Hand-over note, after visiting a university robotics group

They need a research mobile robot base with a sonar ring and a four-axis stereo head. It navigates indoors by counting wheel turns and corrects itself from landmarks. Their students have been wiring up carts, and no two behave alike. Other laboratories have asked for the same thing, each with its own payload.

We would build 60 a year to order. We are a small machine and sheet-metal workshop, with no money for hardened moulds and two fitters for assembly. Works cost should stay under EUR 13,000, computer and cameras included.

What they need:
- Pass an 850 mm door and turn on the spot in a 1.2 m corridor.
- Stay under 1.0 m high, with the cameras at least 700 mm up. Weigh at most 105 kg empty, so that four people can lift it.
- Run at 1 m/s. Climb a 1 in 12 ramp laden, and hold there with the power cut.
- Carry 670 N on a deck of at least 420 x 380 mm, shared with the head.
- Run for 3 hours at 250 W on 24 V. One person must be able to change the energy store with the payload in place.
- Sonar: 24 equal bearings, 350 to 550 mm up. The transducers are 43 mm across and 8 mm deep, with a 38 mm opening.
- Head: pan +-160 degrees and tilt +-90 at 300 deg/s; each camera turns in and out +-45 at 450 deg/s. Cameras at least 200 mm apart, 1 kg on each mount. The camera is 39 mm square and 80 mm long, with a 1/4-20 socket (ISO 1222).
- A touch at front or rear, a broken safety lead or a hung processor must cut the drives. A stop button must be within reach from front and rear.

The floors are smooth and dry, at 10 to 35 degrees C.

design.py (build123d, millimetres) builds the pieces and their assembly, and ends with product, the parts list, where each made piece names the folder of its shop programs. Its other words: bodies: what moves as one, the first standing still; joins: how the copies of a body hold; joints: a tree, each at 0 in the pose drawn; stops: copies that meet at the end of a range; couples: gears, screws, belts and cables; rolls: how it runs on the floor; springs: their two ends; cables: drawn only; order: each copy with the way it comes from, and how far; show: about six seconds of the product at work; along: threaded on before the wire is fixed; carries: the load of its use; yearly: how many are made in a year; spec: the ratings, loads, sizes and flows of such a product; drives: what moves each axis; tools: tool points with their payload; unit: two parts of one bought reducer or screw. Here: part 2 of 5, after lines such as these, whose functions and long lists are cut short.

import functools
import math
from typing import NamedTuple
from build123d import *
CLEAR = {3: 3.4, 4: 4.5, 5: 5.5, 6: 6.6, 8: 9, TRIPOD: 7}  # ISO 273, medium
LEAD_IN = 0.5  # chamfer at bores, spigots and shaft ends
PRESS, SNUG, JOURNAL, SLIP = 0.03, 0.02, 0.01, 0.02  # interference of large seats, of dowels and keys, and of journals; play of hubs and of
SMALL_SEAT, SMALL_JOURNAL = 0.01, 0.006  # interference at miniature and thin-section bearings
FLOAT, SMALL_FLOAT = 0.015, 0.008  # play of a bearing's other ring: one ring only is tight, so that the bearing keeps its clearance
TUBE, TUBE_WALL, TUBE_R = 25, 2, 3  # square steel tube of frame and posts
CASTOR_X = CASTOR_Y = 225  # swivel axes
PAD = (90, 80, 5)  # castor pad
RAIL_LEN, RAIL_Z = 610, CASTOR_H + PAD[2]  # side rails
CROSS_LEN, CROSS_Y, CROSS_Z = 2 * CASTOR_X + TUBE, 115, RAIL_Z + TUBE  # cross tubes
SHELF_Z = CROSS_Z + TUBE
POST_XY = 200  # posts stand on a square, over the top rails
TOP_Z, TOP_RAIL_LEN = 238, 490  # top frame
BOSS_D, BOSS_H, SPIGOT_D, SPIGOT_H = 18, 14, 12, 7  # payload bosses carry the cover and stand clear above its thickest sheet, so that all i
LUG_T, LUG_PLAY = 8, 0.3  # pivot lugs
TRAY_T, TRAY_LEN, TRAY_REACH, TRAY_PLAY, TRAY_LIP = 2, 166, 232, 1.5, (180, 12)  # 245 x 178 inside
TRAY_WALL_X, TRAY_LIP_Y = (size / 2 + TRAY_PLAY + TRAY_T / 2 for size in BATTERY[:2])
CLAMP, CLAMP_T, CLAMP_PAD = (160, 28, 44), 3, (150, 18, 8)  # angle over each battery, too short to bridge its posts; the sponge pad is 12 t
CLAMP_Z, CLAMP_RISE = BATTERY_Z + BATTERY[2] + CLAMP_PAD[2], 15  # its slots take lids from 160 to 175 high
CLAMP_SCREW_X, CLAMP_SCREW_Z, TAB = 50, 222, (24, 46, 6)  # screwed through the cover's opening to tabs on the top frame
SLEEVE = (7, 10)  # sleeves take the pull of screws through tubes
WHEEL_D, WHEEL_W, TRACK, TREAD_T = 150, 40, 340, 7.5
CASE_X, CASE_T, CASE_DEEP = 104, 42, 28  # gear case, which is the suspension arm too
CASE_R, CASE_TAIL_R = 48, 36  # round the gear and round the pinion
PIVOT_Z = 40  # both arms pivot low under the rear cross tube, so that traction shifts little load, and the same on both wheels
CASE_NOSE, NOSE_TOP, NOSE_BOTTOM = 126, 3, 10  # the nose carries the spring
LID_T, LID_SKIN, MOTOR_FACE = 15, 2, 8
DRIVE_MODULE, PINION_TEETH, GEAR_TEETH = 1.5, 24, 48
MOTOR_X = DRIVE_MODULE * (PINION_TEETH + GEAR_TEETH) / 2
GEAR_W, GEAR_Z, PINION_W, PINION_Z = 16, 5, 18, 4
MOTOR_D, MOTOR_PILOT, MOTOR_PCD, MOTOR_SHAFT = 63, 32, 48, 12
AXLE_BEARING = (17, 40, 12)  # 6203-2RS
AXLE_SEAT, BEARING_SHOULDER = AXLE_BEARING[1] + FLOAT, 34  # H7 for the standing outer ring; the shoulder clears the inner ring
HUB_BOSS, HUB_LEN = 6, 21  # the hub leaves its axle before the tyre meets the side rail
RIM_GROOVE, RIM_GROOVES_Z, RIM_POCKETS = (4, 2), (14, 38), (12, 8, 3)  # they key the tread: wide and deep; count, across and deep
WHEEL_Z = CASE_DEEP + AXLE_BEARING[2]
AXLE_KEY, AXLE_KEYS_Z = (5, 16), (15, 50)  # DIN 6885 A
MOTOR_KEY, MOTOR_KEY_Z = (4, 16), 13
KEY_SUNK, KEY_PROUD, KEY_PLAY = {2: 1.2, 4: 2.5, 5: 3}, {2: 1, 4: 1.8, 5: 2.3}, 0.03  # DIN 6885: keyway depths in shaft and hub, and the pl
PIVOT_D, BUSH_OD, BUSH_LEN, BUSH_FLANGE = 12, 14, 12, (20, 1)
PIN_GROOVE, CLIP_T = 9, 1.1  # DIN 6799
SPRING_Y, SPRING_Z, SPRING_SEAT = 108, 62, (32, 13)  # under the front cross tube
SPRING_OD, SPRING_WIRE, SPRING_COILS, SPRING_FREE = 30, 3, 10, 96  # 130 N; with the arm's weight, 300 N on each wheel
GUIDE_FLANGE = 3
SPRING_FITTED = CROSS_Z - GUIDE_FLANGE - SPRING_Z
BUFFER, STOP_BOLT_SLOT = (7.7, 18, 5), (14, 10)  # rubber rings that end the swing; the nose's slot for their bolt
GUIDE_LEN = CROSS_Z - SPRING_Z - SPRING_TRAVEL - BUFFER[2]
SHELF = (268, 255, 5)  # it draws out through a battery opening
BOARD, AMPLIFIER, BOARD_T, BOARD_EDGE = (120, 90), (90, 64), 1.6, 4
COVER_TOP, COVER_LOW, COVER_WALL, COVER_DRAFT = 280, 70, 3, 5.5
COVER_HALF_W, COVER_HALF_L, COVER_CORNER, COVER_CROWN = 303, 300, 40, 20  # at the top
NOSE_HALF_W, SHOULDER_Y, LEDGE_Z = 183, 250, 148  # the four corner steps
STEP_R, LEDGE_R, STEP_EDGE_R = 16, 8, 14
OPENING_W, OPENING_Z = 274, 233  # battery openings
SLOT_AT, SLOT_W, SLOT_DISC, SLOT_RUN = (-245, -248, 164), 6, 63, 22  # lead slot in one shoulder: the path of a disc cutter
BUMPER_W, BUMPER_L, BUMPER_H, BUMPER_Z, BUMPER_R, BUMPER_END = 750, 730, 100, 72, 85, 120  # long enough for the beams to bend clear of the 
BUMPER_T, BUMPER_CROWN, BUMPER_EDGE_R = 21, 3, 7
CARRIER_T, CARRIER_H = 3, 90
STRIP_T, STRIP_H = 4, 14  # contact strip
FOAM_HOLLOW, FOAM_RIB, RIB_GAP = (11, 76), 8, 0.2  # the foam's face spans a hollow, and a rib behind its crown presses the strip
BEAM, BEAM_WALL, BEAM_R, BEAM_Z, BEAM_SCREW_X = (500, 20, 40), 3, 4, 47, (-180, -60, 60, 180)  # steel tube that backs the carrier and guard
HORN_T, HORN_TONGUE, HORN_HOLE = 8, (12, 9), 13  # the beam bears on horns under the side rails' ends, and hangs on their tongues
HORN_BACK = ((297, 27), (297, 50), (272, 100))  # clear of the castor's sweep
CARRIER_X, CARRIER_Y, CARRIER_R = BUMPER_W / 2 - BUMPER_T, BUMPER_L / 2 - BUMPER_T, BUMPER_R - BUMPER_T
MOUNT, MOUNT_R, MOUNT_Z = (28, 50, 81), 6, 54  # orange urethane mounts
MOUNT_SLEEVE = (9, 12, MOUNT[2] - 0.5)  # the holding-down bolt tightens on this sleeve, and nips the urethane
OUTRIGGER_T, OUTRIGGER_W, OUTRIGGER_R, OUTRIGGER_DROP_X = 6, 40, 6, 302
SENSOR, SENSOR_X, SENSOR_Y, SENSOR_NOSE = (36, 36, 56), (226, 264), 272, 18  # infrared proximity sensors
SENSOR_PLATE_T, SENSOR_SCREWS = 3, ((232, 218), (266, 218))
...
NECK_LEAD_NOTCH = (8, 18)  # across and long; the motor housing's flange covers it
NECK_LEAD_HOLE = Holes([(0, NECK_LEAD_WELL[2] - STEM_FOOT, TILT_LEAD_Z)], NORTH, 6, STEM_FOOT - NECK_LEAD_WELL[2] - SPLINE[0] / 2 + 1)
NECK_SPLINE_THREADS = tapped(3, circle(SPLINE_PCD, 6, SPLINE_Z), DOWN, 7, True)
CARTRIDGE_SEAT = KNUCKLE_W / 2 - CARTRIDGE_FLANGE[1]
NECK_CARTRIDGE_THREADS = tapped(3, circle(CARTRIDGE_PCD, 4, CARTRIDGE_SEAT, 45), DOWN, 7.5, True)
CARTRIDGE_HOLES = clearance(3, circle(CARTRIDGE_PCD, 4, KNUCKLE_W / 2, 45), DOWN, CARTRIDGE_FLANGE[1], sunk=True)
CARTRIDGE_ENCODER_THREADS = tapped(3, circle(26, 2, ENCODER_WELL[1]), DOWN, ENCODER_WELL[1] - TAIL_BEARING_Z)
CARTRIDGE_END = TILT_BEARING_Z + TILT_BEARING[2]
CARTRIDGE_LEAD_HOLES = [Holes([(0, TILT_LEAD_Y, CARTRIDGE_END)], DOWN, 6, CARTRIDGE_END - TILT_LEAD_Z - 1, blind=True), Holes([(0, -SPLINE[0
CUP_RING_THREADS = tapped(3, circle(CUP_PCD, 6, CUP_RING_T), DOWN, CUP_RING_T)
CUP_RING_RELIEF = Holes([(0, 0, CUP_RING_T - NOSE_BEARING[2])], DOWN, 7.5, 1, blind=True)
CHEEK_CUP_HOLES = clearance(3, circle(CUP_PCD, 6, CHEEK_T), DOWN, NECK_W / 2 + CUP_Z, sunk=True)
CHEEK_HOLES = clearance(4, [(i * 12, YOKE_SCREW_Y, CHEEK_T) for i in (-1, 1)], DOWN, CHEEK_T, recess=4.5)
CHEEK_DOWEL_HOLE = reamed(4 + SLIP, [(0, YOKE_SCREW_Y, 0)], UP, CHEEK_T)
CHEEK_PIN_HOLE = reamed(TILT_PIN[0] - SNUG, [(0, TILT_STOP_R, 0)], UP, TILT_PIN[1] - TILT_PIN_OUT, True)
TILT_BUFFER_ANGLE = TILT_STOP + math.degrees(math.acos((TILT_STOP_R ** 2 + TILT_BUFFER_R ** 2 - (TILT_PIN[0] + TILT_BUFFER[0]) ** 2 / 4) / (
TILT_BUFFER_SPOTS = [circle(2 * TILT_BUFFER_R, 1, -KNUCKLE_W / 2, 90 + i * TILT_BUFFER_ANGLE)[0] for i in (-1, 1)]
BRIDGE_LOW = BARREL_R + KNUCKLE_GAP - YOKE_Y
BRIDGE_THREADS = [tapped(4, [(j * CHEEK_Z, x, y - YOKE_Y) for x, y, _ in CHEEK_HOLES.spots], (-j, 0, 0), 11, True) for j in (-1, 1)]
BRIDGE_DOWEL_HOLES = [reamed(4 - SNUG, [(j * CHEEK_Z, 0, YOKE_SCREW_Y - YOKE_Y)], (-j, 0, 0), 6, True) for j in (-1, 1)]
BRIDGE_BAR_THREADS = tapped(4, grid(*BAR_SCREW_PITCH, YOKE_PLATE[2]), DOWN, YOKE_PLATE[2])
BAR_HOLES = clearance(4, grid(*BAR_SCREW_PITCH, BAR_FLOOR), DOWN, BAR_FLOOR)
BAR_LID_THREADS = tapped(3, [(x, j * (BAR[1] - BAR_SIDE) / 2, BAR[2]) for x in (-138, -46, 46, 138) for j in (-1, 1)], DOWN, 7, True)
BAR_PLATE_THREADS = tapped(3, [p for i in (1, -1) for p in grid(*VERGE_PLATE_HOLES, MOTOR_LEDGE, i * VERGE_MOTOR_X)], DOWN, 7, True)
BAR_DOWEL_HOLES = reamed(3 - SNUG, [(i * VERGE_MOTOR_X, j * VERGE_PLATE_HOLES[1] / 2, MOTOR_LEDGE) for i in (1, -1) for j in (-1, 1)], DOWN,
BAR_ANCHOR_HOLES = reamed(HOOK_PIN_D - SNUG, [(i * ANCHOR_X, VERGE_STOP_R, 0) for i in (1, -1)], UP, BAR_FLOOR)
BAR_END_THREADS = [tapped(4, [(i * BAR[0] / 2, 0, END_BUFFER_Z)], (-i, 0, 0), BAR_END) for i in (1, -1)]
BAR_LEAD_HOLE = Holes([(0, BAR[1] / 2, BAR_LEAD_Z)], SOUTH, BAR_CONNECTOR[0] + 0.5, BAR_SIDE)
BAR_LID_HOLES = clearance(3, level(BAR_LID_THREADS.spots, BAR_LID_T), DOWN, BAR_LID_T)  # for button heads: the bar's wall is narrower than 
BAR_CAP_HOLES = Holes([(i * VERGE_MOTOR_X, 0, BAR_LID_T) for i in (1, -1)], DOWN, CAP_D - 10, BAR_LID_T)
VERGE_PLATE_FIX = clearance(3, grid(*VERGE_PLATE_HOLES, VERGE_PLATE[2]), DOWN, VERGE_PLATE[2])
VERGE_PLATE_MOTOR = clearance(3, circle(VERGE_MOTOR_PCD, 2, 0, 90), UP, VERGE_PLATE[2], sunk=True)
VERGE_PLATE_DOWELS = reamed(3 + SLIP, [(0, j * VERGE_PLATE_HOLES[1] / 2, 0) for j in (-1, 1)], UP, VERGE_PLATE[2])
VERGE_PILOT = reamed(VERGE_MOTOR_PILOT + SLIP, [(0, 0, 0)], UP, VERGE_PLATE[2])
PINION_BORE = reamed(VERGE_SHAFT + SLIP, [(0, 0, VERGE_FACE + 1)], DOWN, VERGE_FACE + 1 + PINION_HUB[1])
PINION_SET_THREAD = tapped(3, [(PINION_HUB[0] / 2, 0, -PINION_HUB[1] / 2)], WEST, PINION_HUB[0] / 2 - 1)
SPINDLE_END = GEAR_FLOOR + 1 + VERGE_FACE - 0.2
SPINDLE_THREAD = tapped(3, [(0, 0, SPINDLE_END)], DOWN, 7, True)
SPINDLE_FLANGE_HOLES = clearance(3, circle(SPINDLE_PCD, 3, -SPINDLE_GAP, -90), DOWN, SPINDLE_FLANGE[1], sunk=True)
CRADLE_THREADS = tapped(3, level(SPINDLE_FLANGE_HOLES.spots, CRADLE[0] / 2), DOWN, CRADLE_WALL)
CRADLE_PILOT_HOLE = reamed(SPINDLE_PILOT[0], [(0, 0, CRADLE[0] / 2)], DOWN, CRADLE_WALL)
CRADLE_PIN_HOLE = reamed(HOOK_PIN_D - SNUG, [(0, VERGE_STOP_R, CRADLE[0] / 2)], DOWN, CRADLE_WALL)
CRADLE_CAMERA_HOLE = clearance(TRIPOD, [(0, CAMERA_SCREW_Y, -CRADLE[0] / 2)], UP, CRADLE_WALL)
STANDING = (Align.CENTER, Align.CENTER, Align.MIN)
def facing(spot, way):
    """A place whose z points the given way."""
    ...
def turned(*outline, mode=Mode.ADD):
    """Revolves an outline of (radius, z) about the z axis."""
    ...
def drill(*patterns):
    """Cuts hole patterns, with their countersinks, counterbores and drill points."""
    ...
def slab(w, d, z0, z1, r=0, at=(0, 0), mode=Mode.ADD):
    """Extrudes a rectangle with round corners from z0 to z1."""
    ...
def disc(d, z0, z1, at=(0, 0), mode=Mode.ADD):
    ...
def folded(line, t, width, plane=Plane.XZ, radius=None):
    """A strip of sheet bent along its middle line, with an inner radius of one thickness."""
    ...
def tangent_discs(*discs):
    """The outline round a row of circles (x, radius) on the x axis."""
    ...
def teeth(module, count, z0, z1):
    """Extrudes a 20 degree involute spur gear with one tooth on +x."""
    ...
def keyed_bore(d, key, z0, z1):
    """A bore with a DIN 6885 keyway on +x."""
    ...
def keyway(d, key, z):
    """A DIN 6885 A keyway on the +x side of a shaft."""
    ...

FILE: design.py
def key_seat(d, key, z):
    return Plane((d / 2 - KEY_SUNK[key[0]], 0, z), UP, EAST)


# ================================================================ frame
def square_tube(length, *holes):
    with BuildPart() as tube:
        with BuildSketch(Plane.YZ):
            RectangleRounded(TUBE, TUBE, TUBE_R)
            RectangleRounded(TUBE - 2 * TUBE_WALL, TUBE - 2 * TUBE_WALL, TUBE_R - TUBE_WALL, mode=Mode.SUBTRACT)
        extrude(amount=length / 2, both=True)
        drill(*holes)
    return tube.part


def make_side_rail():
    return square_tube(RAIL_LEN)


def make_cross_tube():
    return square_tube(CROSS_LEN, CROSS_HOLES)


def make_upright():
    return square_tube(TOP_Z - SHELF_Z)


def make_top_rail():
    return square_tube(TOP_RAIL_LEN)


def make_top_tube():
    return square_tube(2 * POST_XY - TUBE)


CLAMP_LINE = [(-CLAMP[1], CLAMP_T / 2), (-CLAMP_T / 2, CLAMP_T / 2), (-CLAMP_T / 2, CLAMP[2])]


def make_battery_clamp():
    with BuildPart() as clamp:
        folded(CLAMP_LINE, CLAMP_T, CLAMP[0], Plane.YZ)
        with BuildSketch(Plane.XZ):
            with Locations(*((i * CLAMP_SCREW_X, CLAMP_SCREW_Z - CLAMP_Z - CLAMP_RISE / 2) for i in (-1, 1))):
                SlotCenterToCenter(CLAMP_RISE + 4, CLEAR[6], rotation=90)
        extrude(amount=CLAMP_T, mode=Mode.SUBTRACT)
    return clamp.part


def make_clamp_tab():
    with BuildPart() as tab:
        slab(TAB[0], TAB[1], 0, TAB[2], 3, (0, TAB[1] / 2 - 10))
        drill(TAB_THREAD)
    return tab.part


def make_crush_sleeve():
    return ring(*SLEEVE, TUBE)


def make_castor_pad():
    with BuildPart() as pad:
        slab(PAD[0], PAD[1], 0, PAD[2], 6)
        drill(PAD_HOLES)
    return pad.part


def make_pivot_lug():
    with BuildPart() as lug:
        with BuildSketch():
            Circle(TUBE / 2)
            Rectangle(TUBE, CROSS_Z - PIVOT_Z, align=(Align.CENTER, Align.MIN))
        extrude(amount=LUG_T)
        drill(LUG_HOLE)
    return lug.part


def make_payload_boss():
    top = BOSS_H + SPIGOT_H
    with BuildPart() as boss:
        turned((0, 0), (BOSS_D / 2, 0), (BOSS_D / 2, BOSS_H), (SPIGOT_D / 2, BOSS_H), (SPIGOT_D / 2, top - LEAD_IN), (SPIGOT_D / 2 - LEAD_IN, top), (0, top))
        drill(BOSS_THREAD)
    return boss.part


TRAY_LINE = [(i * x, z) for i in (-1, 1) for x, z in [(TRAY_REACH, TRAY_TOP - TRAY_T / 2), (TRAY_WALL_X, TRAY_TOP - TRAY_T / 2), (TRAY_WALL_X, -TRAY_T / 2)][::-i]]
TRAY_LIP_LINE = [(i * TRAY_LIP_Y, z) for i in (-1, 1) for z in (TRAY_LIP[1], -TRAY_T / 2)[::-i]]


def make_battery_tray():
    with BuildPart() as tray:
        folded(TRAY_LINE, TRAY_T, TRAY_LEN)
        folded(TRAY_LIP_LINE, TRAY_T, TRAY_LIP[0], Plane.YZ)
        drill(TRAY_KEY_HOLES)  # they let a key reach the castor bolts
    return tray.part


OUTRIGGER_LINE = [(TUBE / 2, TUBE / 2), (OUTRIGGER_DROP_X - CASTOR_X, TUBE / 2), (OUTRIGGER_DROP_X - CASTOR_X, MOUNT_Z - OUTRIGGER_T / 2 - RAIL_Z), (CARRIER_X - 2 - CASTOR_X, MOUNT_Z - OUTRIGGER_T / 2 - RAIL_Z)]


def make_outrigger():
    with BuildPart() as arm:
        folded(OUTRIGGER_LINE, OUTRIGGER_T, OUTRIGGER_W, radius=OUTRIGGER_R)
        drill(OUTRIGGER_THREAD)
    return arm.part


def make_bumper_horn():
    """Drawn as it stands under the rail: x outward from the robot's middle, y up from the floor."""
    face, (long, high), heel = CARRIER_Y - BEAM[1], HORN_TONGUE, HORN_BACK[-1][0]
    tongue = [(face, high / 2), (face + long - 3, high / 2), (face + long, high / 2 - 2)]
    with BuildPart() as horn:
        with BuildSketch():
            Polygon(*HORN_BACK[::-1], (face, HORN_BACK[0][1]), *((x, BEAM_Z - y) for x, y in tongue), *((x, BEAM_Z + y) for x, y in tongue[::-1]),
                    (face, BEAM_Z + BEAM[2] / 2), (RAIL_LEN / 2 + 4, BEAM_Z + BEAM[2] / 2), (RAIL_LEN / 2, RAIL_Z), (heel, RAIL_Z), align=None)  # its toe passes under the cover
        extrude(amount=HORN_T)
    return horn.part


def make_power_shelf():
    with BuildPart() as shelf:
        slab(SHELF[0], SHELF[1], 0, SHELF[2], 6)
        drill(SHELF_NUT_HOLES, SHELF_BOARD_THREADS, SHELF_UNIT_THREADS, SHELF_LEAD_HOLES)
    return shelf.part


# ================================================================ drive units
CASE_DISCS = ((0, CASE_R), (MOTOR_X, CASE_TAIL_R))


def stop_bolt_slot(k):
    """The nose moves toward the pivot as it rises, so the slot lies a little beyond the spring's axis."""
    x, y, z = SPRING_SEATS[k]
    with BuildSketch(Plane((x + math.copysign(1, x), y, z), EAST, NORTH)) as slot:
        SlotOverall(*STOP_BOLT_SLOT)
    return slot.sketch


def gear_case(k):
    """The left (0) or the right case. The motors lie side by side, so the left one has its motor toward the pivot, and the right one toward the spring."""
    eye, (spring_x, seat_y, _) = Vector(PIVOTS[k]), SPRING_SEATS[k]
    with BuildPart() as case:
        with BuildSketch() as plan:
            add(tangent_discs(*CASE_DISCS))
            for x, r in CASE_DISCS[:2 - k]:
                arm = eye - Vector(x, 0)
                add(Pos(x, 0) * Rot(0, 0, math.degrees(math.atan2(arm.Y, arm.X))) * tangent_discs((0, r), (arm.length, TUBE / 2)))
            with Locations((math.copysign(CASE_NOSE / 2, spring_x), seat_y - NOSE_BOTTOM)):
                Rectangle(CASE_NOSE, NOSE_TOP + NOSE_BOTTOM, align=(Align.CENTER, Align.MIN))
            fillet([v for v in plan.vertices() if 0 < v.X / spring_x < 1 and -NOSE_BOTTOM - 0.01 < v.Y - seat_y < NOSE_TOP + 0.01], BLEND_R)
        extrude(amount=CASE_T)
        for x, count in ((0, GEAR_TEETH), (MOTOR_X, PINION_TEETH)):  # the greased room of the gears
            disc(DRIVE_MODULE * (count + 2) + 4, 0, CASE_DEEP, (x, 0), Mode.SUBTRACT)
        seat = AXLE_SEAT / 2
        turned((0, CASE_DEEP), (seat + LEAD_IN, CASE_DEEP), (seat, CASE_DEEP + LEAD_IN), (seat, WHEEL_Z), (BEARING_SHOULDER / 2, WHEEL_Z), (BEARING_SHOULDER / 2, CASE_T), (0, CASE_T), mode=Mode.SUBTRACT)
        with Locations(facing(SPRING_SEATS[k], NORTH)):
            Cylinder(SPRING_SEAT[0] / 2, SPRING_SEAT[1], align=STANDING, mode=Mode.SUBTRACT)
        extrude(stop_bolt_slot(k), amount=NOSE_BOTTOM, dir=SOUTH, mode=Mode.SUBTRACT)
        drill(CASE_THREADS, CASE_DOWEL_HOLES, CASE_PIVOT_HOLES[k])
    return case.part


def make_left_gear_case():
    return gear_case(0)


def make_right_gear_case():
    return gear_case(1)


LID_SEAT = AXLE_BEARING[2] + 0.2  # end play of the axle, between the shoulders of case and lid


def make_gear_lid():
    seat = AXLE_SEAT / 2
    with BuildPart() as lid:
        extrude(tangent_discs(*CASE_DISCS), amount=LID_T, dir=DOWN)
        turned((0, 0), (seat + LEAD_IN, 0), (seat, -LEAD_IN), (seat, -LID_SEAT), (BEARING_SHOULDER / 2, -LID_SEAT), (BEARING_SHOULDER / 2, LID_SKIN - LID_T), (0, LID_SKIN - LID_T), mode=Mode.SUBTRACT)
        disc(MOTOR_D + 1, -LID_T, -MOTOR_FACE, (MOTOR_X, 0), Mode.SUBTRACT)
        disc(MOTOR_PILOT, -MOTOR_FACE, 0, (MOTOR_X, 0), Mode.SUBTRACT)
        drill(LID_HOLES, LID_DOWEL_HOLES, LID_MOTOR_HOLES)
    return lid.part


def make_axle():
    r, collar, low, c = (AXLE_BEARING[0] + JOURNAL) / 2, 11.5, -AXLE_BEARING[2], LEAD_IN
    with BuildPart() as axle:
        turned((0, low), (r - c, low), (r, low + c), (r, 0), (collar, 0), (collar, GEAR_Z), (r, GEAR_Z), (r, AXLE_END - c), (r - c, AXLE_END), (0, AXLE_END))
        for z in AXLE_KEYS_Z:
            keyway(AXLE_BEARING[0], AXLE_KEY, z)
        drill(AXLE_THREAD)
    return axle.part


GEAR_LEN = CASE_DEEP - GEAR_Z
GEAR_HUB = [(15, GEAR_W), (15, GEAR_LEN - 1), (12, GEAR_LEN - 1), (12, GEAR_LEN)]  # bears on the inner ring alone


def make_axle_gear():
    with BuildPart() as gear:
        teeth(DRIVE_MODULE, GEAR_TEETH, 0, GEAR_W)
        turned((0, GEAR_W), *GEAR_HUB, (0, GEAR_LEN))
        keyed_bore(AXLE_BEARING[0], AXLE_KEY[0], 0, GEAR_LEN)
    return gear.part


def make_motor_pinion():
    with BuildPart() as pinion:
        teeth(DRIVE_MODULE, PINION_TEETH, 0, PINION_W)
        keyed_bore(MOTOR_SHAFT, MOTOR_KEY[0], 0, PINION_W)
    return pinion.part


HUB_OUTLINE = [(12, 0), (12, 1), (15, 1), (15, HUB_BOSS), (HUB_D / 2, HUB_BOSS), (HUB_D / 2, HUB_BOSS + WHEEL_W)]


def make_wheel_hub():
    with BuildPart() as hub:
        turned((0, 0), *HUB_OUTLINE, (HUB_D / 2 - 8, HUB_BOSS + WHEEL_W), (HUB_D / 2 - 10, HUB_LEN), (0, HUB_LEN))
        keyed_bore(AXLE_BEARING[0], AXLE_KEY[0], 0, HUB_LEN)
        with Locations(*((0, 0, z - RIM_GROOVE[0] / 2) for z in RIM_GROOVES_Z)):
            add(ring(HUB_D - 2 * RIM_GROOVE[1], WHEEL_D, RIM_GROOVE[0]), mode=Mode.SUBTRACT)
        drill(*RIM_POCKET_HOLES)
    return hub.part


def crowned(inner, r, w, crown):
    """A wheel's section, whose tread falls by so much toward its sides."""
    with BuildSketch(Plane.XZ) as section:
        with BuildLine():
            Polyline((r - crown, w / 2), (inner, w / 2), (inner, -w / 2), (r - crown, -w / 2))
            ThreePointArc((r - crown, -w / 2), (r, 0), (r - crown, w / 2))
        make_face()
        fillet(section.vertices().group_by(Axis.X)[-1], 2)
    return section.sketch


def make_wheel_tread():
    with BuildPart() as tread:
        revolve(crowned(HUB_D / 2 - 2 * RIM_POCKETS[2], WHEEL_D / 2, WHEEL_W, 1), Axis.Z)  # crowned, so that the track is sharply defined
        add(Pos(0, 0, -HUB_BOSS - WHEEL_W / 2) * make_wheel_hub(), mode=Mode.SUBTRACT)  # it fills the rim's grooves and pockets
    return tread.part


LUG_OUT = BUSH_FLANGE[1] + LUG_PLAY + LUG_T
PIN_GRIP = CASE_T + 2 * LUG_OUT + 0.6


def make_pivot_pin():
    r, g, end = PIVOT_D / 2 - 0.02, PIN_GRIP + CLIP_T + 0.05, PIN_GRIP + 4.5
    with BuildPart() as pin:
        turned((0, 3), (9 - LEAD_IN, 3), (9, 3 - LEAD_IN), (9, 0), (r, 0), (r, -PIN_GRIP), (PIN_GROOVE / 2, -PIN_GRIP), (PIN_GROOVE / 2, -g), (r, -g), (r, 1 - end), (r - 1, -end), (0, -end))
    return pin.part


def make_spring_guide():
    flange, pilot, stem = SPRING_SEAT[0] / 2, SPRING_OD / 2 - SPRING_WIRE - 0.5, 8
    with BuildPart() as guide:
        turned((0, 0), (flange, 0), (flange, -GUIDE_FLANGE), (pilot, -GUIDE_FLANGE), (pilot, -10), (stem, -16), (stem, -GUIDE_LEN), (0, -GUIDE_LEN))
        drill(GUIDE_THREAD)
    return guide.part


def make_wheel_spring():
    return ring(SPRING_OD - 2 * SPRING_WIRE, SPRING_OD, SPRING_FITTED)


# ================================================================ cover and bumpers
@functools.cache
def cover_body(inset, low):
    """The cover's outer form, or with an inset the room inside it."""
    lean = math.tan(math.radians(COVER_DRAFT))
    with BuildPart() as step:
        for z in (LEDGE_Z - inset, COVER_TOP + 20):
            with BuildSketch(Plane.XY.offset(z)):
                with Locations((NOSE_HALF_W - inset + (COVER_TOP - z) * lean, SHOULDER_Y - inset + (COVER_TOP - z) * lean)):
                    Rectangle(SHOULDER_Y, SHOULDER_Y, align=(Align.MIN, Align.MIN))
        loft()
        fillet(step.edges().sort_by(lambda e: e.center().X + e.center().Y)[0], STEP_R + inset)
        fillet([e for e in step.edges().group_by(Axis.Z)[0] if e.center().X < 2 * NOSE_HALF_W and e.center().Y < 1.9 * SHOULDER_Y], LEDGE_R + inset)
    with BuildPart() as body:
        with BuildSketch(Plane.XY.offset(low)):
            grown = (COVER_TOP - low) * lean - inset
            RectangleRounded(2 * (COVER_HALF_W + grown), 2 * (COVER_HALF_L + grown), COVER_CORNER + grown)
        extrude(amount=COVER_TOP - inset - low, taper=COVER_DRAFT)
        fillet(body.edges().group_by(Axis.Z)[-1], COVER_CROWN - inset)
        add([step.part, step.part.mirror(Plane.YZ), step.part.mirror(Plane.XZ), step.part.rotate(Axis.Z, 180)], mode=Mode.SUBTRACT)
        normals = {}
        for face in body.faces():
            for edge in face.edges():
                normals.setdefault(edge, []).append(face.normal_at(edge @ 0.5))
        fillet([e for e, n in normals.items() if (e @ 0.5).Z > low + 1 and n[0].dot(n[-1]) < 0.95], STEP_EDGE_R - inset)
    return body.part


def make_cover():
    with BuildPart() as cover:
        add(cover_body(0, COVER_LOW))
        add(cover_body(COVER_WALL, COVER_LOW - 10), mode=Mode.SUBTRACT)
        with BuildSketch(Plane.XZ):  # battery openings, front and rear
            Rectangle(OPENING_W, 2 * OPENING_Z)
        extrude(amount=BUMPER_L / 2, both=True, mode=Mode.SUBTRACT)
        with BuildSketch(Plane(SLOT_AT)):
            SlotOverall(SLOT_RUN + SLOT_DISC, SLOT_DISC)
        extrude(amount=SLOT_W / 2, both=True, mode=Mode.SUBTRACT)
        drill(*COVER_HOLES)
    return cover.part


def bumper_line(out, end=BUMPER_END):
    """The front bumper's run, so far outside the carrier's inner face."""
    x, y = CARRIER_X + out, -CARRIER_Y - out
    return [(-x, -end), (-x, y), (x, y), (x, -end)]


def make_bumper_carrier():
    with BuildPart() as carrier:
        folded(bumper_line(CARRIER_T / 2), CARRIER_T, CARRIER_H, Plane.XY, CARRIER_R)
        drill(*CARRIER_HOLES, CARRIER_BEAM_HOLES, CARRIER_LEAD_HOLE)
    return carrier.part


def make_bumper_beam():
    with BuildPart() as beam:
        with BuildSketch(Plane.YZ):
            RectangleRounded(BEAM[1], BEAM[2], BEAM_R)
            RectangleRounded(BEAM[1] - 2 * BEAM_WALL, BEAM[2] - 2 * BEAM_WALL, BEAM_R - BEAM_WALL, mode=Mode.SUBTRACT)
        extrude(amount=BEAM[0] / 2, both=True)
        drill(BEAM_THREADS, BEAM_HORN_HOLES)
    return beam.part


def bumper_sweep(section, end=BUMPER_END):
    """Sweeps a section (outward, up) along the bumper."""
    with BuildLine() as path:
        FilletPolyline(*bumper_line(0, end), radius=CARRIER_R)
    sweep(Plane((-CARRIER_X, -end, 0), WEST, NORTH) * section, path.wire())


def foam_section():
    h, edge, (deep, high) = BUMPER_H / 2, BUMPER_T - BUMPER_CROWN, FOAM_HOLLOW
    with BuildSketch() as section:
        with BuildLine():
            Polyline((edge, h), (0, h), (0, -h), (edge, -h))
            ThreePointArc((edge, -h), (BUMPER_T, 0), (edge, h))
        make_face()
        fillet(section.vertices().group_by(Axis.X)[-1], BUMPER_EDGE_R)
        Rectangle(2 * CARRIER_T, CARRIER_H + 0.6, mode=Mode.SUBTRACT)  # bed of the carrier, to which only the two narrow lands are glued
        with GridLocations(0, (high + FOAM_RIB) / 2, 1, 2):
            Rectangle(2 * deep, (high - FOAM_RIB) / 2, mode=Mode.SUBTRACT)
        Rectangle(2 * (CARRIER_T + STRIP_T + RIB_GAP), FOAM_RIB, mode=Mode.SUBTRACT)
    return section.sketch


def make_bumper_foam():
    with BuildPart() as foam:
        bumper_sweep(foam_section())
    return foam.part


def make_bumper_mount():
    with BuildPart() as mount:
        slab(MOUNT[0], MOUNT[1], 0, MOUNT[2], MOUNT_R)
        drill(MOUNT_BOLT_HOLE, MOUNT_NUT_WELLS)
    return mount.part


def make_mount_sleeve():
    return ring(*MOUNT_SLEEVE)


# ================================================================ on the cover
def make_sensor_plate():
    left, right, half = -SENSOR[0] / 2 - 2, SENSOR_X[1] - SENSOR_X[0] + SENSOR[0] / 2 + 2, SENSOR[1] / 2 + 2
    back, waist = SENSOR_SCREWS[0][1] - SENSOR_Y - 10, SENSOR_SCREWS[0][0] - SENSOR_X[0] - 12
    with BuildPart() as plate:
        with BuildSketch() as plan:
            Polygon((waist, back), (right - 6, back), (right, -half), (right, half), (left, half), (left, -half), (waist, -half - 8), align=None)
            fillet(plan.vertices(), 4)
        extrude(amount=SENSOR_PLATE_T)
        drill(*SENSOR_PLATE_HOLES)
    return plate.part


CAGE_SIDE_LEN, CAGE_LIP_LEN = CAGE[1] - 4 * CAGE_T - 4, CAGE[0] - 4 * CAGE_T - 4
CAGE_SIDE_LINE = [(i * (CAGE[0] - CAGE_T) / 2, z) for i in (-1, 1) for z in (CAGE[2] - CAGE_T - 0.3, CAGE_T / 2)[::-i]]
CAGE_END_Y, CAGE_TAIL_Y = (CAGE[1] - 3 * CAGE_T) / 2, CAGE[1] / 2 + CAGE_FLANGE
CAGE_LIP_LINE = [(-CAGE_END_Y, CAGE_LIP), (-CAGE_END_Y, CAGE_T / 2), (CAGE_END_Y, CAGE_T / 2), (CAGE_END_Y, CAGE[2] - 1.5 * CAGE_T), (CAGE_TAIL_Y, CAGE[2] - 1.5 * CAGE_T)]
HOOD_LINE = [((CAGE_T - CAGE[1]) / 2, 0.5), ((CAGE_T - CAGE[1]) / 2, CAGE[2] - CAGE_T / 2), (CAGE_TAIL_Y, CAGE[2] - CAGE_T / 2)]


def make_cage_chassis():
    with BuildPart() as chassis:
        folded(CAGE_SIDE_LINE, CAGE_T, CAGE_SIDE_LEN)
        folded(CAGE_LIP_LINE, CAGE_T, CAGE_LIP_LEN, Plane.YZ)
        with BuildSketch(Plane.XZ.offset(-CAGE_END_Y)):  # vents in the rear wall
            with Locations((0, CAGE[2] / 2)):
                with GridLocations(14, 0, 8, 1):
                    SlotOverall(60, 4, rotation=90)
        extrude(amount=CAGE_T, both=True, mode=Mode.SUBTRACT)
        drill(CAGE_FLOOR_HOLES, CAGE_PILLAR_HOLES, *CAGE_NUT_HOLES, *CAGE_LEAD_HOLES)
    return chassis.part


def make_cage_hood():
    with BuildPart() as hood:
        folded(HOOD_LINE, CAGE_T, CAGE[0], Plane.YZ)
        with BuildSketch(Plane.XZ.offset(CAGE[1] / 2)):
            with Locations(*((0, z) for z in SOCKET_ROWS)):
                RectangleRounded(SOCKET[0] + 0.6, SOCKET[1] + 0.6, 2)
        extrude(amount=-CAGE_T, mode=Mode.SUBTRACT)
        drill(*HOOD_HOLES, HOOD_SOCKET_HOLES, HOOD_PANEL_HOLES, HOOD_LEAD_HOLES)
    return hood.part


def bare_board(size):
    with BuildPart() as board:
        slab(size[0], size[1], 0, BOARD_T)
        drill(Holes(board_holes(size, BOARD_T), DOWN, 3.2, BOARD_T))
    return board.part


def make_controller_board():
    return bare_board(BOARD)


def make_sonar_board():
    return bare_board(BOARD)


def make_amplifier_board():
    return bare_board(AMPLIFIER)


# ================================================================ posts, ring and deck
def make_post():
    return square_tube(POST_LEN)


def make_post_foot():
    with BuildPart() as foot:
        slab(FOOT[0], FOOT[1], 0, FOOT[2], 3)
        drill(FOOT_HOLES)
        disc(6, 0, FOOT[2], mode=Mode.SUBTRACT)  # vents the closed post
    return foot.part


def make_post_cap():
    with BuildPart() as cap:
        slab(POST_CAP[0] + 1, POST_CAP[0] + 1, 0, POST_CAP[1], 2)
        drill(POST_CAP_THREAD)
    return cap.part


HANGER_LINE = [(-14, -BRACKET_T / 2), (HANGER_X - BRACKET_T / 2, -BRACKET_T / 2), (HANGER_X - BRACKET_T / 2, -HANGER_DROP)]


def make_ring_hanger():
    with BuildPart() as hanger:
        folded(HANGER_LINE, BRACKET_T, HANGER_W)
        drill(HANGER_HOLE, HANGER_NUT_HOLE)
    return hanger.part


def round_the_ring(count, r, z, start=0):
    """Places on the ring whose z points outward and whose y points up."""
    return [Rot(0, 0, start + 360 * k / count) * Plane((r, 0, z), NORTH, EAST).location for k in range(count)]


SEAM_HALF, SPLICE_SCREW_ANGLE = (math.degrees(across / RING_D) for across in (SEAM_GAP, SPLICE_SCREWS[0]))
RING_HOLES = [  # of one half: diameter, angle and height
    *((PORT_D, 360 * k / PORTS, PORT_Z - RING_Z) for k in range(PORTS // 2)),
    *((CLEAR[5], angle, RING_SCREW_Z - RING_Z) for angle in (45, 135)),
    *((CLEAR[4], SEAM_ANGLE + angle, RING_H / 2 + j * SPLICE_SCREWS[1]) for angle in (SPLICE_SCREW_ANGLE, 180 - SPLICE_SCREW_ANGLE) for j in (-1, 0, 1))]


def make_sonar_ring():
    with BuildPart() as band:
        with BuildSketch(Plane.XZ.rotated((0, 0, SEAM_ANGLE + SEAM_HALF))):
            with Locations((RING_D / 2, 0)):
                Rectangle(RING_T, RING_H, align=(Align.MAX, Align.MIN))
        revolve(axis=Axis.Z, revolution_arc=180 - 2 * SEAM_HALF)
        for d, angle, z in RING_HOLES:
            with Locations(*round_the_ring(1, RING_D / 2, z, angle)):
                Cylinder(d / 2, 4 * RING_T, mode=Mode.SUBTRACT)
    return band.part


def make_ring_strap():
    with BuildPart() as strap:
        slab(SPLICE[0], SPLICE[1], 0, SPLICE[2], 3)
        drill(SPLICE_THREADS)
    return strap.part


HOLDER_SEAT = HOLDER[1] - TRANSDUCER[1] - 2


def make_transducer_cup():
    r = RING_D / 2 - RING_T
    with BuildPart() as cup:
        disc(HOLDER[0], -HOLDER[1], 0)
        with Locations(facing((0, 0, -r), NORTH)):  # the saddle lies on the inside of the ring
            Cylinder(r, 2 * HOLDER[0], mode=Mode.INTERSECT)
        disc(PORT_D - 0.6, -2, 0.6)  # spigot in the port
        disc(PORT_D - 3, -HOLDER[1], 1, mode=Mode.SUBTRACT)
        disc(TRANSDUCER[0] + 0.4, -HOLDER[1], -HOLDER_SEAT, mode=Mode.SUBTRACT)
    return cup.part


def angle_bar(length, leg, high):
    """An angle along x with its corner on the axis, one leg toward +y and one up."""
    with BuildSketch(Plane.YZ) as section:
        Polygon((0, 0), (leg, 0), (leg, RIM_T), (RIM_T, RIM_T), (RIM_T, high), (0, high), align=None)
    extrude(section.sketch, amount=length / 2, both=True)


RIM_HORN = RIM_H * math.tan(math.radians(RIM_SLANT))


def make_front_rim():
    with BuildPart() as rim:
        angle_bar(DECK_W + 2 * RIM_HORN, RIM_H, RIM_H)
        with BuildSketch(Plane.XZ):  # square at the left, slanted at the right
            Polygon((-DECK_W / 2, 0), (DECK_W / 2 + RIM_HORN, 0), (DECK_W / 2, RIM_H), (-DECK_W / 2, RIM_H), align=None)
        extrude(amount=-RIM_H, mode=Mode.INTERSECT)
        drill(RIM_POST_HOLES, RIM_HOLES, STOP_BOX_HOLES)
    return rim.part


def make_rear_rim():
    with BuildPart() as rim:
        angle_bar(DECK_W, RIM_H, RIM_H)
        drill(RIM_POST_HOLES, RIM_HOLES, STOP_BOX_HOLES)
    return rim.part


DECK_PLATE_L, SIDE_RIM_H = DECK_L - 2 * RIM_T - 1, 35


def make_side_rim():
    with BuildPart() as rim:
        angle_bar(DECK_PLATE_L, SIDE_RIM_LEG, SIDE_RIM_H)
        drill(SIDE_RIM_HOLES)
    return rim.part


def make_deck_plate():
    with BuildPart() as plate:
        slab(DECK_W, DECK_PLATE_L, 0, DECK_T, 2)
        drill(DECK_POST_HOLES, DECK_HEAD_HOLES, DECK_RIM_THREADS, DECK_SERVO_THREADS, DECK_LEAD_HOLES)
    return plate.part


# ================================================================ pedestal and pan axis
PEDESTAL_LEN, PEDESTAL_SPIGOT = PAN_Z - HEAD_Z - FOOT_T, PEDESTAL - 2 * PEDESTAL_WALL - 0.6


def make_pedestal_tube():
    with BuildPart() as tube:
        slab(PEDESTAL, PEDESTAL, 0, PEDESTAL_LEN, PEDESTAL_R)
        slab(PEDESTAL - 2 * PEDESTAL_WALL, PEDESTAL - 2 * PEDESTAL_WALL, 0, PEDESTAL_LEN, mode=Mode.SUBTRACT)
        drill(HEAD_PLUG_HOLE)
    return tube.part


def make_pedestal_foot():
    with BuildPart() as foot:
        slab(PEDESTAL, PEDESTAL, 0, FOOT_T, PEDESTAL_R)
        slab(PEDESTAL_SPIGOT, PEDESTAL_SPIGOT, FOOT_T, FOOT_T + FOOT_SPIGOT, PEDESTAL_R)
        drill(PEDESTAL_TIE_HOLES, PEDESTAL_FOOT_THREADS)
    return foot.part

def make_pedestal_top():
    with BuildPart() as top:
        slab(PEDESTAL, PEDESTAL, 0, TOP_T, PEDESTAL_R)
        slab(PEDESTAL_SPIGOT, PEDESTAL_SPIGOT, -TOP_SPIGOT, 0, PEDESTAL_R)
        disc(PAN_HOUSING_FLANGE[0] + 1, -TOP_SPIGOT, 0, mode=Mode.SUBTRACT)
        disc(PAN_FLANGE[0] + 0.2, 0, TOP_T, mode=Mode.SUBTRACT)  # centres on the reducer's flange
        drill(TOP_TIE_THREADS, TOP_PAN_THREADS)
    return top.part


def make_pan_housing():
    (flange, t), (d, long), stator = PAN_HOUSING_FLANGE, PAN_HOUSING, PAN_MOTOR[0] / 2 + 0.025
    with BuildPart() as housing:
        turned((PAN_BODY / 2 + LEAD_IN, 0), (flange / 2, 0), (flange / 2, -t), (d / 2, -t), (d / 2, -long), (stator - 1, -long), (stator - 1, PAN_STATOR_Z), (stator, PAN_STATOR_Z),
               (stator, -PAN_DEPTH - 3), (PAN_BODY / 2, -PAN_DEPTH - 1), (PAN_BODY / 2, -LEAD_IN))
        drill(PAN_HOUSING_HOLES, PAN_REDUCER_THREADS, PAN_COVER_THREADS, PAN_LEAD_HOLE)
    return housing.part


def make_pan_rotor_hub():
    seat, shoulder = PAN_MOTOR[2] / 2 - 0.015, PAN_STATOR_Z + STACK + ROTOR_OVER - PAN_IN_Z
    with BuildPart() as hub:
        turned((PAN_BORE / 2, 0), (PAN_IN_D / 2, 0), (PAN_IN_D / 2, 2.5), (PAN_IN_D / 2 + LEAD_IN, 3), (16, 3), (16, shoulder), (seat, shoulder), (seat, LEAD_IN - ROTOR_HUB_LEN),
               (seat - LEAD_IN, -ROTOR_HUB_LEN), (PAN_BORE / 2, -ROTOR_HUB_LEN))
        drill(ROTOR_HUB_HOLES)
    return hub.part


def make_pan_cover():
    with BuildPart() as cover:
        disc(PAN_HOUSING[0], 0, PAN_COVER_T)
        drill(PAN_COVER_HOLES, PAN_READER_HOLES, *PAN_COVER_LEAD_HOLES)
    return cover.part


def make_pan_stop_sleeve():
    bore, r, top, foot, step = PAN_STOP_BORE / 2, PAN_STOP_SLEEVE[0] / 2, PAN_STOP_SLEEVE[1], PAN_STOP_FOOT[0] / 2, PAN_STOP_FOOT[1]
    with BuildPart() as sleeve:
        turned((bore, 0), (foot, 0), (foot, step), (r, step), (r, top), (bore, top))
    return sleeve.part


def make_pan_buffer():
    with BuildPart() as buffer:
        slab(PAN_BUFFER[0], PAN_BUFFER[1], 0, PAN_BUFFER[2], PAN_BUFFER_R)
        drill(PAN_BUFFER_HOLE)
    return buffer.part


def make_guard_tube():
    return ring(GUARD_TUBE[0] - 2 * GUARD_TUBE[1], GUARD_TUBE[0], GUARD_TUBE[2])


def make_turret_hub():
    r, bore, pilot = TURRET_HUB / 2 - 0.02, GUARD_SEAT / 2, PAN_OUT_D / 2
    with BuildPart() as hub:
        turned((bore, SHAFT_RECESS[1]), (SHAFT_RECESS[0] / 2, SHAFT_RECESS[1]), (SHAFT_RECESS[0] / 2, 0), (pilot, 0), (pilot, -0.7), (r, -0.7), (r, TURRET_HUB_H - 1), (r - 1, TURRET_HUB_H), (bore, TURRET_HUB_H))
        drill(TURRET_HUB_HOLES, *TURRET_HUB_THREADS)
    return hub.part


def make_turret():
    r, skirt, roof = TURRET_D / 2, PAN_FLANGE[0] / 2, TURRET_H - TURRET_TOP
    with BuildPart() as turret:
        turned((skirt, 0), (r, 0), (r, TURRET_H), (15, TURRET_H), (15, roof), (TURRET_HUB / 2, roof), (TURRET_HUB / 2, TURRET_STEP + LEAD_IN), (TURRET_HUB / 2 + LEAD_IN, TURRET_STEP), (skirt, TURRET_STEP))
        drill(TURRET_NECK_HOLES, TURRET_PIN_HOLE, TURRET_DOWEL_HOLES, *TURRET_SIDE_HOLES)
    return turret.part


# ================================================================ neck and tilt axis
def keyhole(reach):
    """The barrel with a stem that runs to y = reach."""
    with BuildSketch() as plan:
        Circle(BARREL_R)
        with Locations((0, reach / 2)):
            Rectangle(STEM_D, abs(reach))
        fillet([v for v in plan.vertices() if abs(abs(v.X) - STEM_D / 2) < 0.01 and abs(v.Y) < BARREL_R], BLEND_R)
    return plan.sketch


TILT_JOURNAL, CUP_ROOM = TILT_BEARING[0] - FLOAT, 38  # g6 for the inner rings, whose load stands still
RING_SHOULDER = 54  # bears on the inner ring of a tilt bearing


def lead_well():
    """The hollow in the neck's foot where the leads gather; x runs along the tilt axis and y to the rear."""
    with BuildSketch() as plan:
        with Locations((TILT_LEAD_Z / 2 - 1, 0)):
            SlotOverall(NECK_LEAD_WELL[1], NECK_LEAD_WELL[0])
    return plan.sketch


def lead_notch():
    """Opens the leads' hole toward the flange, so that the motor housing slides home with its leads threaded."""
    with BuildSketch(Plane.XY.offset(TILT_LEAD_Z)) as notch:
        with Locations((0, (NECK_LEAD_NOTCH[1] - CARTRIDGE_FLANGE[0]) / 2)):
            SlotOverall(NECK_LEAD_NOTCH[1], NECK_LEAD_NOTCH[0], rotation=90)
    return notch.sketch


def tilt_stop_groove():
    with BuildSketch(Plane.XY.offset(-KNUCKLE_W / 2)) as groove:
        SlotArc(CenterArc((0, 0), TILT_STOP_R, 90 - TILT_BUFFER_ANGLE, 2 * TILT_BUFFER_ANGLE), TILT_PIN[0] + 1)
        with Locations(*level(TILT_BUFFER_SPOTS, 0)):
            Circle(TILT_BUFFER[0] / 2 + 0.05)
    return groove.sketch


def make_neck():
    half, seat = KNUCKLE_W / 2, TILT_JOURNAL / 2
    with BuildPart() as neck:
        extrude(keyhole(-STEM_FOOT), amount=NECK_W / 2, both=True)
        with BuildSketch(Plane.XY.offset(half), Plane.XY.offset(-NECK_W / 2)):  # room for the cheeks
            Circle(BARREL_R + KNUCKLE_GAP)
            Rectangle(2 * BARREL_R, 2 * STEM_CUT)
        extrude(amount=NECK_W / 2 - half, mode=Mode.SUBTRACT)
        turned((0, -half), (RING_SHOULDER / 2, -half), (RING_SHOULDER / 2, -TILT_BEARING_Z), (seat, -TILT_BEARING_Z), (seat, LEAD_IN - CARTRIDGE_END), (seat - LEAD_IN, -CARTRIDGE_END), (0, -CARTRIDGE_END))
        turned((0, -CARTRIDGE_END), (CUP_ROOM / 2, -CARTRIDGE_END), (CUP_ROOM / 2, SPLINE_Z), (SPLINE[0] / 2, SPLINE_Z), (SPLINE[0] / 2, CARTRIDGE_SEAT - LEAD_IN), (SPLINE[0] / 2 + LEAD_IN, CARTRIDGE_SEAT),
               (CARTRIDGE_FLANGE[0] / 2 + 0.25, CARTRIDGE_SEAT), (CARTRIDGE_FLANGE[0] / 2 + 0.25, half), (0, half), mode=Mode.SUBTRACT)
        extrude(Plane((0, -STEM_FOOT, 0), UP, NORTH) * lead_well(), amount=NECK_LEAD_WELL[2], dir=NORTH, mode=Mode.SUBTRACT)
        extrude(lead_notch(), amount=CARTRIDGE_SEAT - TILT_LEAD_Z, dir=UP, mode=Mode.SUBTRACT)
        extrude(tilt_stop_groove(), amount=TILT_BUFFER[1], dir=UP, mode=Mode.SUBTRACT)
        drill(NECK_SPLINE_THREADS, NECK_CARTRIDGE_THREADS, NECK_FOOT_THREADS, NECK_DOWEL_HOLES, NECK_LEAD_HOLE)
    return neck.part


CHEEK_BORE, CHEEK_SEAT, CHEEK_RELIEF = TILT_BEARING[1] - SMALL_SEAT, CARTRIDGE_END - CHEEK_Z, 60.5
IDLE_SEAT, IDLE_FLOOR = CHEEK_SEAT + 0.1, CHEEK_T - 3


def cheek(seat, floor):
    r = CHEEK_BORE / 2
    extrude(keyhole(YOKE_Y - 0.2), amount=CHEEK_T)
    turned((0, 0), (r + LEAD_IN, 0), (r, LEAD_IN), (r, seat), (CHEEK_RELIEF / 2, seat), (CHEEK_RELIEF / 2, floor), (0, floor), mode=Mode.SUBTRACT)
    drill(CHEEK_HOLES, CHEEK_DOWEL_HOLE)


def make_driven_cheek():
    with BuildPart() as part:
        cheek(CHEEK_SEAT, CHEEK_SEAT + 1)
        disc(CUP_BOSS, CHEEK_SEAT, CHEEK_SEAT + 1)  # the flexspline seats here
        disc(CUP_BORE, 0, CHEEK_T, mode=Mode.SUBTRACT)
        drill(CHEEK_CUP_HOLES, CHEEK_PIN_HOLE)
    return part.part


def make_idle_cheek():
    with BuildPart() as part:
        cheek(IDLE_SEAT, IDLE_FLOOR)  # the encoder lies in the hollow
    return part.part


def make_yoke_bridge():
    with BuildPart() as bridge:
        slab(YOKE_PLATE[1], YOKE_PLATE[0], 0, YOKE_PLATE[2], 2)
        slab(2 * CHEEK_Z, STEM_D, BRIDGE_LOW, 0)
        drill(BRIDGE_BAR_THREADS, *BRIDGE_THREADS, *BRIDGE_DOWEL_HOLES)
    return bridge.part


def make_tilt_motor_housing():
    r, seat, half, stator = SPLINE[0] / 2 - 0.015, TILT_JOURNAL / 2, KNUCKLE_W / 2, TILT_MOTOR[0] / 2 + 0.025
    flange, shoulder, tail, c = CARTRIDGE_FLANGE[0] / 2, TILT_STATOR_Z + STACK, TAIL_BEARING_Z + TAIL_BEARING[2], LEAD_IN
    bore = (TAIL_BEARING[1] + SLIP) / 2
    with BuildPart() as cartridge:
        turned((stator + c, CARTRIDGE_Z), (r - c, CARTRIDGE_Z), (r, CARTRIDGE_Z + c), (r, CARTRIDGE_SEAT), (flange, CARTRIDGE_SEAT), (flange, half), (RING_SHOULDER / 2, half),
               (RING_SHOULDER / 2, TILT_BEARING_Z), (seat, TILT_BEARING_Z), (seat, CARTRIDGE_END - c), (seat - c, CARTRIDGE_END), (ENCODER_WELL[0] / 2, CARTRIDGE_END),
               (ENCODER_WELL[0] / 2, ENCODER_WELL[1]), (TAIL_SHOULDER / 2, ENCODER_WELL[1]), (TAIL_SHOULDER / 2, tail), (bore, tail), (bore, TAIL_BEARING_Z + c),
               (bore + c, TAIL_BEARING_Z), (stator - 1, TAIL_BEARING_Z), (stator - 1, shoulder), (stator, shoulder), (stator, CARTRIDGE_Z + c))
        drill(CARTRIDGE_HOLES, CARTRIDGE_ENCODER_THREADS, *CARTRIDGE_LEAD_HOLES)
    return cartridge.part


NOSE_BEARING_Z = CUP_Z + CUP_FLOOR + CUP_RING_T - NOSE_BEARING[2]
WAVE_BORE, WAVE_END, MAGNET_Z = 6, SPLINE_Z + SPLINE[1] + 4, TAIL_BEARING_Z + TAIL_BEARING[2] + 0.5
MAGNET_SEAT = Holes([(0, 0, MAGNET_Z)], DOWN, MAGNET[0] + 0.1, MAGNET_SUNK)


def make_tilt_rotor_shaft():
    nose, r, seat, rotor, c = (NOSE_BEARING[0] - SMALL_FLOAT) / 2, (TAIL_BEARING[0] + SMALL_JOURNAL) / 2, TILT_MOTOR[2] / 2 - 0.015, TILT_STATOR_Z - ROTOR_OVER, 0.3
    hub, step, end = (WAVE_BORE - SLIP) / 2, NOSE_BEARING_Z + NOSE_BEARING[2] + 0.3, rotor + STACK + 2 * ROTOR_OVER
    with BuildPart() as shaft:
        turned((0, NOSE_BEARING_Z), (nose - c, NOSE_BEARING_Z), (nose, NOSE_BEARING_Z + c), (nose, step), (hub - c, step), (hub, step + c), (hub, WAVE_END), (seat + 1, WAVE_END), (seat + 1, rotor),
               (seat, rotor), (seat, end - c), (seat - c, end), (r + 1, end), (r + 1, TAIL_BEARING_Z), (r, TAIL_BEARING_Z), (r, MAGNET_Z - c), (r - c, MAGNET_Z), (0, MAGNET_Z))
        drill(MAGNET_SEAT)
    return shaft.part


def make_flexspline_ring():
    pilot, seat, low, c = CUP_BORE / 2 - 0.01, CUP_RING_T - NOSE_BEARING[2], CUP_FLOOR - NECK_W / 2 - CUP_Z - 2 * CUP_FLOOR + 0.5, 0.3
    bore = (NOSE_BEARING[1] - SMALL_SEAT) / 2
    with BuildPart() as clamp:
        turned((0, low), (pilot - c, low), (pilot, low + c), (pilot, 0), (CUP_BOSS / 2, 0), (CUP_BOSS / 2, CUP_RING_T), (bore + c, CUP_RING_T), (bore, CUP_RING_T - c), (bore, seat), (0, seat))
        drill(CUP_RING_THREADS, CUP_RING_RELIEF)
    return clamp.part


# ================================================================ crossbar and vergence axes
def stop_groove(x):
    with BuildSketch() as groove:
        SlotArc(CenterArc((x, 0), VERGE_STOP_R, 90 - VERGE_STOP_ANGLE, 2 * VERGE_STOP_ANGLE), HOOK_PIN_D + 1)
    return groove.sketch


def spring_way():
    with BuildSketch(Plane.XY.offset(BAR_FLOOR)) as way:
        with Locations((0, (GEAR_WELL_W - SPRING_WAY_W) / 2)):
            SlotOverall(BAR[0] - 2 * BAR_END - 2, SPRING_WAY_W)
    return way.sketch


def make_crossbar():
    long, wide, r = BAR[0] - 2 * BAR_END, BAR[1] - 2 * BAR_SIDE, BAR_CORNER
    with BuildPart() as bar:
        slab(BAR[0], BAR[1], 0, BAR[2], 3)
        slab(long, wide, MOTOR_LEDGE, BAR[2], r, mode=Mode.SUBTRACT)
        slab(long, GEAR_WELL_W, GEAR_FLOOR, MOTOR_LEDGE, r, mode=Mode.SUBTRACT)
        slab(2 * LEDGE_X, wide, BAR_FLOOR, MOTOR_LEDGE, r, mode=Mode.SUBTRACT)
        extrude(spring_way(), amount=GEAR_FLOOR - BAR_FLOOR, dir=UP, mode=Mode.SUBTRACT)
        for x in (-BASELINE / 2, BASELINE / 2):
            disc(VERGE_SEAT, VERGE_BEARING_Z, GEAR_FLOOR, (x, 0), Mode.SUBTRACT)
            disc(HUB_WELL[0], GEAR_FLOOR - HUB_WELL[1], GEAR_FLOOR, (math.copysign(VERGE_MOTOR_X, x), 0), Mode.SUBTRACT)
            disc(VERGE_SHOULDER, 0, VERGE_BEARING_Z, (x, 0), Mode.SUBTRACT)
            extrude(stop_groove(x), amount=GEAR_FLOOR, dir=UP, mode=Mode.SUBTRACT)
        drill(BAR_HOLES, BAR_LID_THREADS, BAR_PLATE_THREADS, BAR_DOWEL_HOLES, BAR_ANCHOR_HOLES, BAR_LEAD_HOLE, *BAR_END_THREADS)
    return bar.part


def make_crossbar_lid():
    with BuildPart() as lid:
        slab(BAR[0], BAR[1], 0, BAR_LID_T, 3)
        drill(BAR_LID_HOLES, BAR_CAP_HOLES)
    return lid.part


def make_motor_cap():
    spigot = BAR_CAP_HOLES.d / 2 - 0.15
    with BuildPart() as cap:
        turned((0, CAP_HOLLOW), (spigot - 2, CAP_HOLLOW), (spigot - 2, -BAR_LID_T), (spigot, -BAR_LID_T), (spigot, 0), (CAP_D / 2, 0), (CAP_D / 2, CAP_H - 1), (CAP_D / 2 - 1, CAP_H), (0, CAP_H))
    return cap.part


def make_vergence_plate():
    with BuildPart() as plate:
        slab(VERGE_PLATE[0], VERGE_PLATE[1], 0, VERGE_PLATE[2], 3)
        drill(VERGE_PLATE_FIX, VERGE_PLATE_MOTOR, VERGE_PLATE_DOWELS, VERGE_PILOT)
    return plate.part


SPINDLE_KEY, SPINDLE_KEY_Z = (2, 6), GEAR_FLOOR + 4


def make_vergence_spindle():
    r, low, flange, c = (VERGE_BEARING[0] - SMALL_FLOAT) / 2, -SPINDLE_GAP - SPINDLE_FLANGE[1], SPINDLE_FLANGE[0] / 2, 0.3
    pilot, end = (SPINDLE_PILOT[0] - SLIP) / 2, low - SPINDLE_PILOT[1]
    with BuildPart() as spindle:
        turned((0, end), (pilot - c, end), (pilot, end + c), (pilot, low), (flange, low), (flange, -SPINDLE_GAP), (5.2, -SPINDLE_GAP), (5.2, VERGE_BEARING_Z), (r, VERGE_BEARING_Z),
               (r, SPINDLE_END - c), (r - c, SPINDLE_END), (0, SPINDLE_END))
        keyway(VERGE_BEARING[0], SPINDLE_KEY, SPINDLE_KEY_Z)
        drill(SPINDLE_THREAD, SPINDLE_FLANGE_HOLES)
    return spindle.part


def make_vergence_gear():
    with BuildPart() as gear:
        teeth(VERGE_MODULE, VERGE_GEAR, 1, 1 + VERGE_FACE)
        disc(VERGE_GEAR_BOSS, 0, 1)  # bears on the inner ring alone
        keyed_bore(VERGE_BEARING[0], SPINDLE_KEY[0], 0, 1 + VERGE_FACE)
    return gear.part


def make_vergence_pinion():
    with BuildPart() as pinion:
        teeth(VERGE_MODULE, VERGE_PINION, 0, VERGE_FACE + 1)
        disc(PINION_HUB[0], -PINION_HUB[1], 0)
        drill(PINION_BORE, PINION_SET_THREAD)  # the set screw bears on the flat of the motor's shaft
    return pinion.part


def make_camera_cradle():
    with BuildPart() as cradle:
        with BuildSketch(Plane.XZ):
            RectangleRounded(CRADLE[0], CRADLE[0], CRADLE_R)
            Rectangle(CRADLE[0] - 2 * CRADLE_WALL, CRADLE[0] - 2 * CRADLE_WALL, mode=Mode.SUBTRACT)
        extrude(amount=CRADLE[1] / 2, both=True)
        drill(CRADLE_THREADS, CRADLE_PILOT_HOLE, CRADLE_PIN_HOLE, CRADLE_CAMERA_HOLE)
    return cradle.part


PRELOAD_FITTED = BASELINE / 2 - ANCHOR_X - HOOK_PIN_D


def make_vergence_spring():
    return ring(PRELOAD_OD - 2 * PRELOAD_WIRE, PRELOAD_OD, PRELOAD_FITTED)
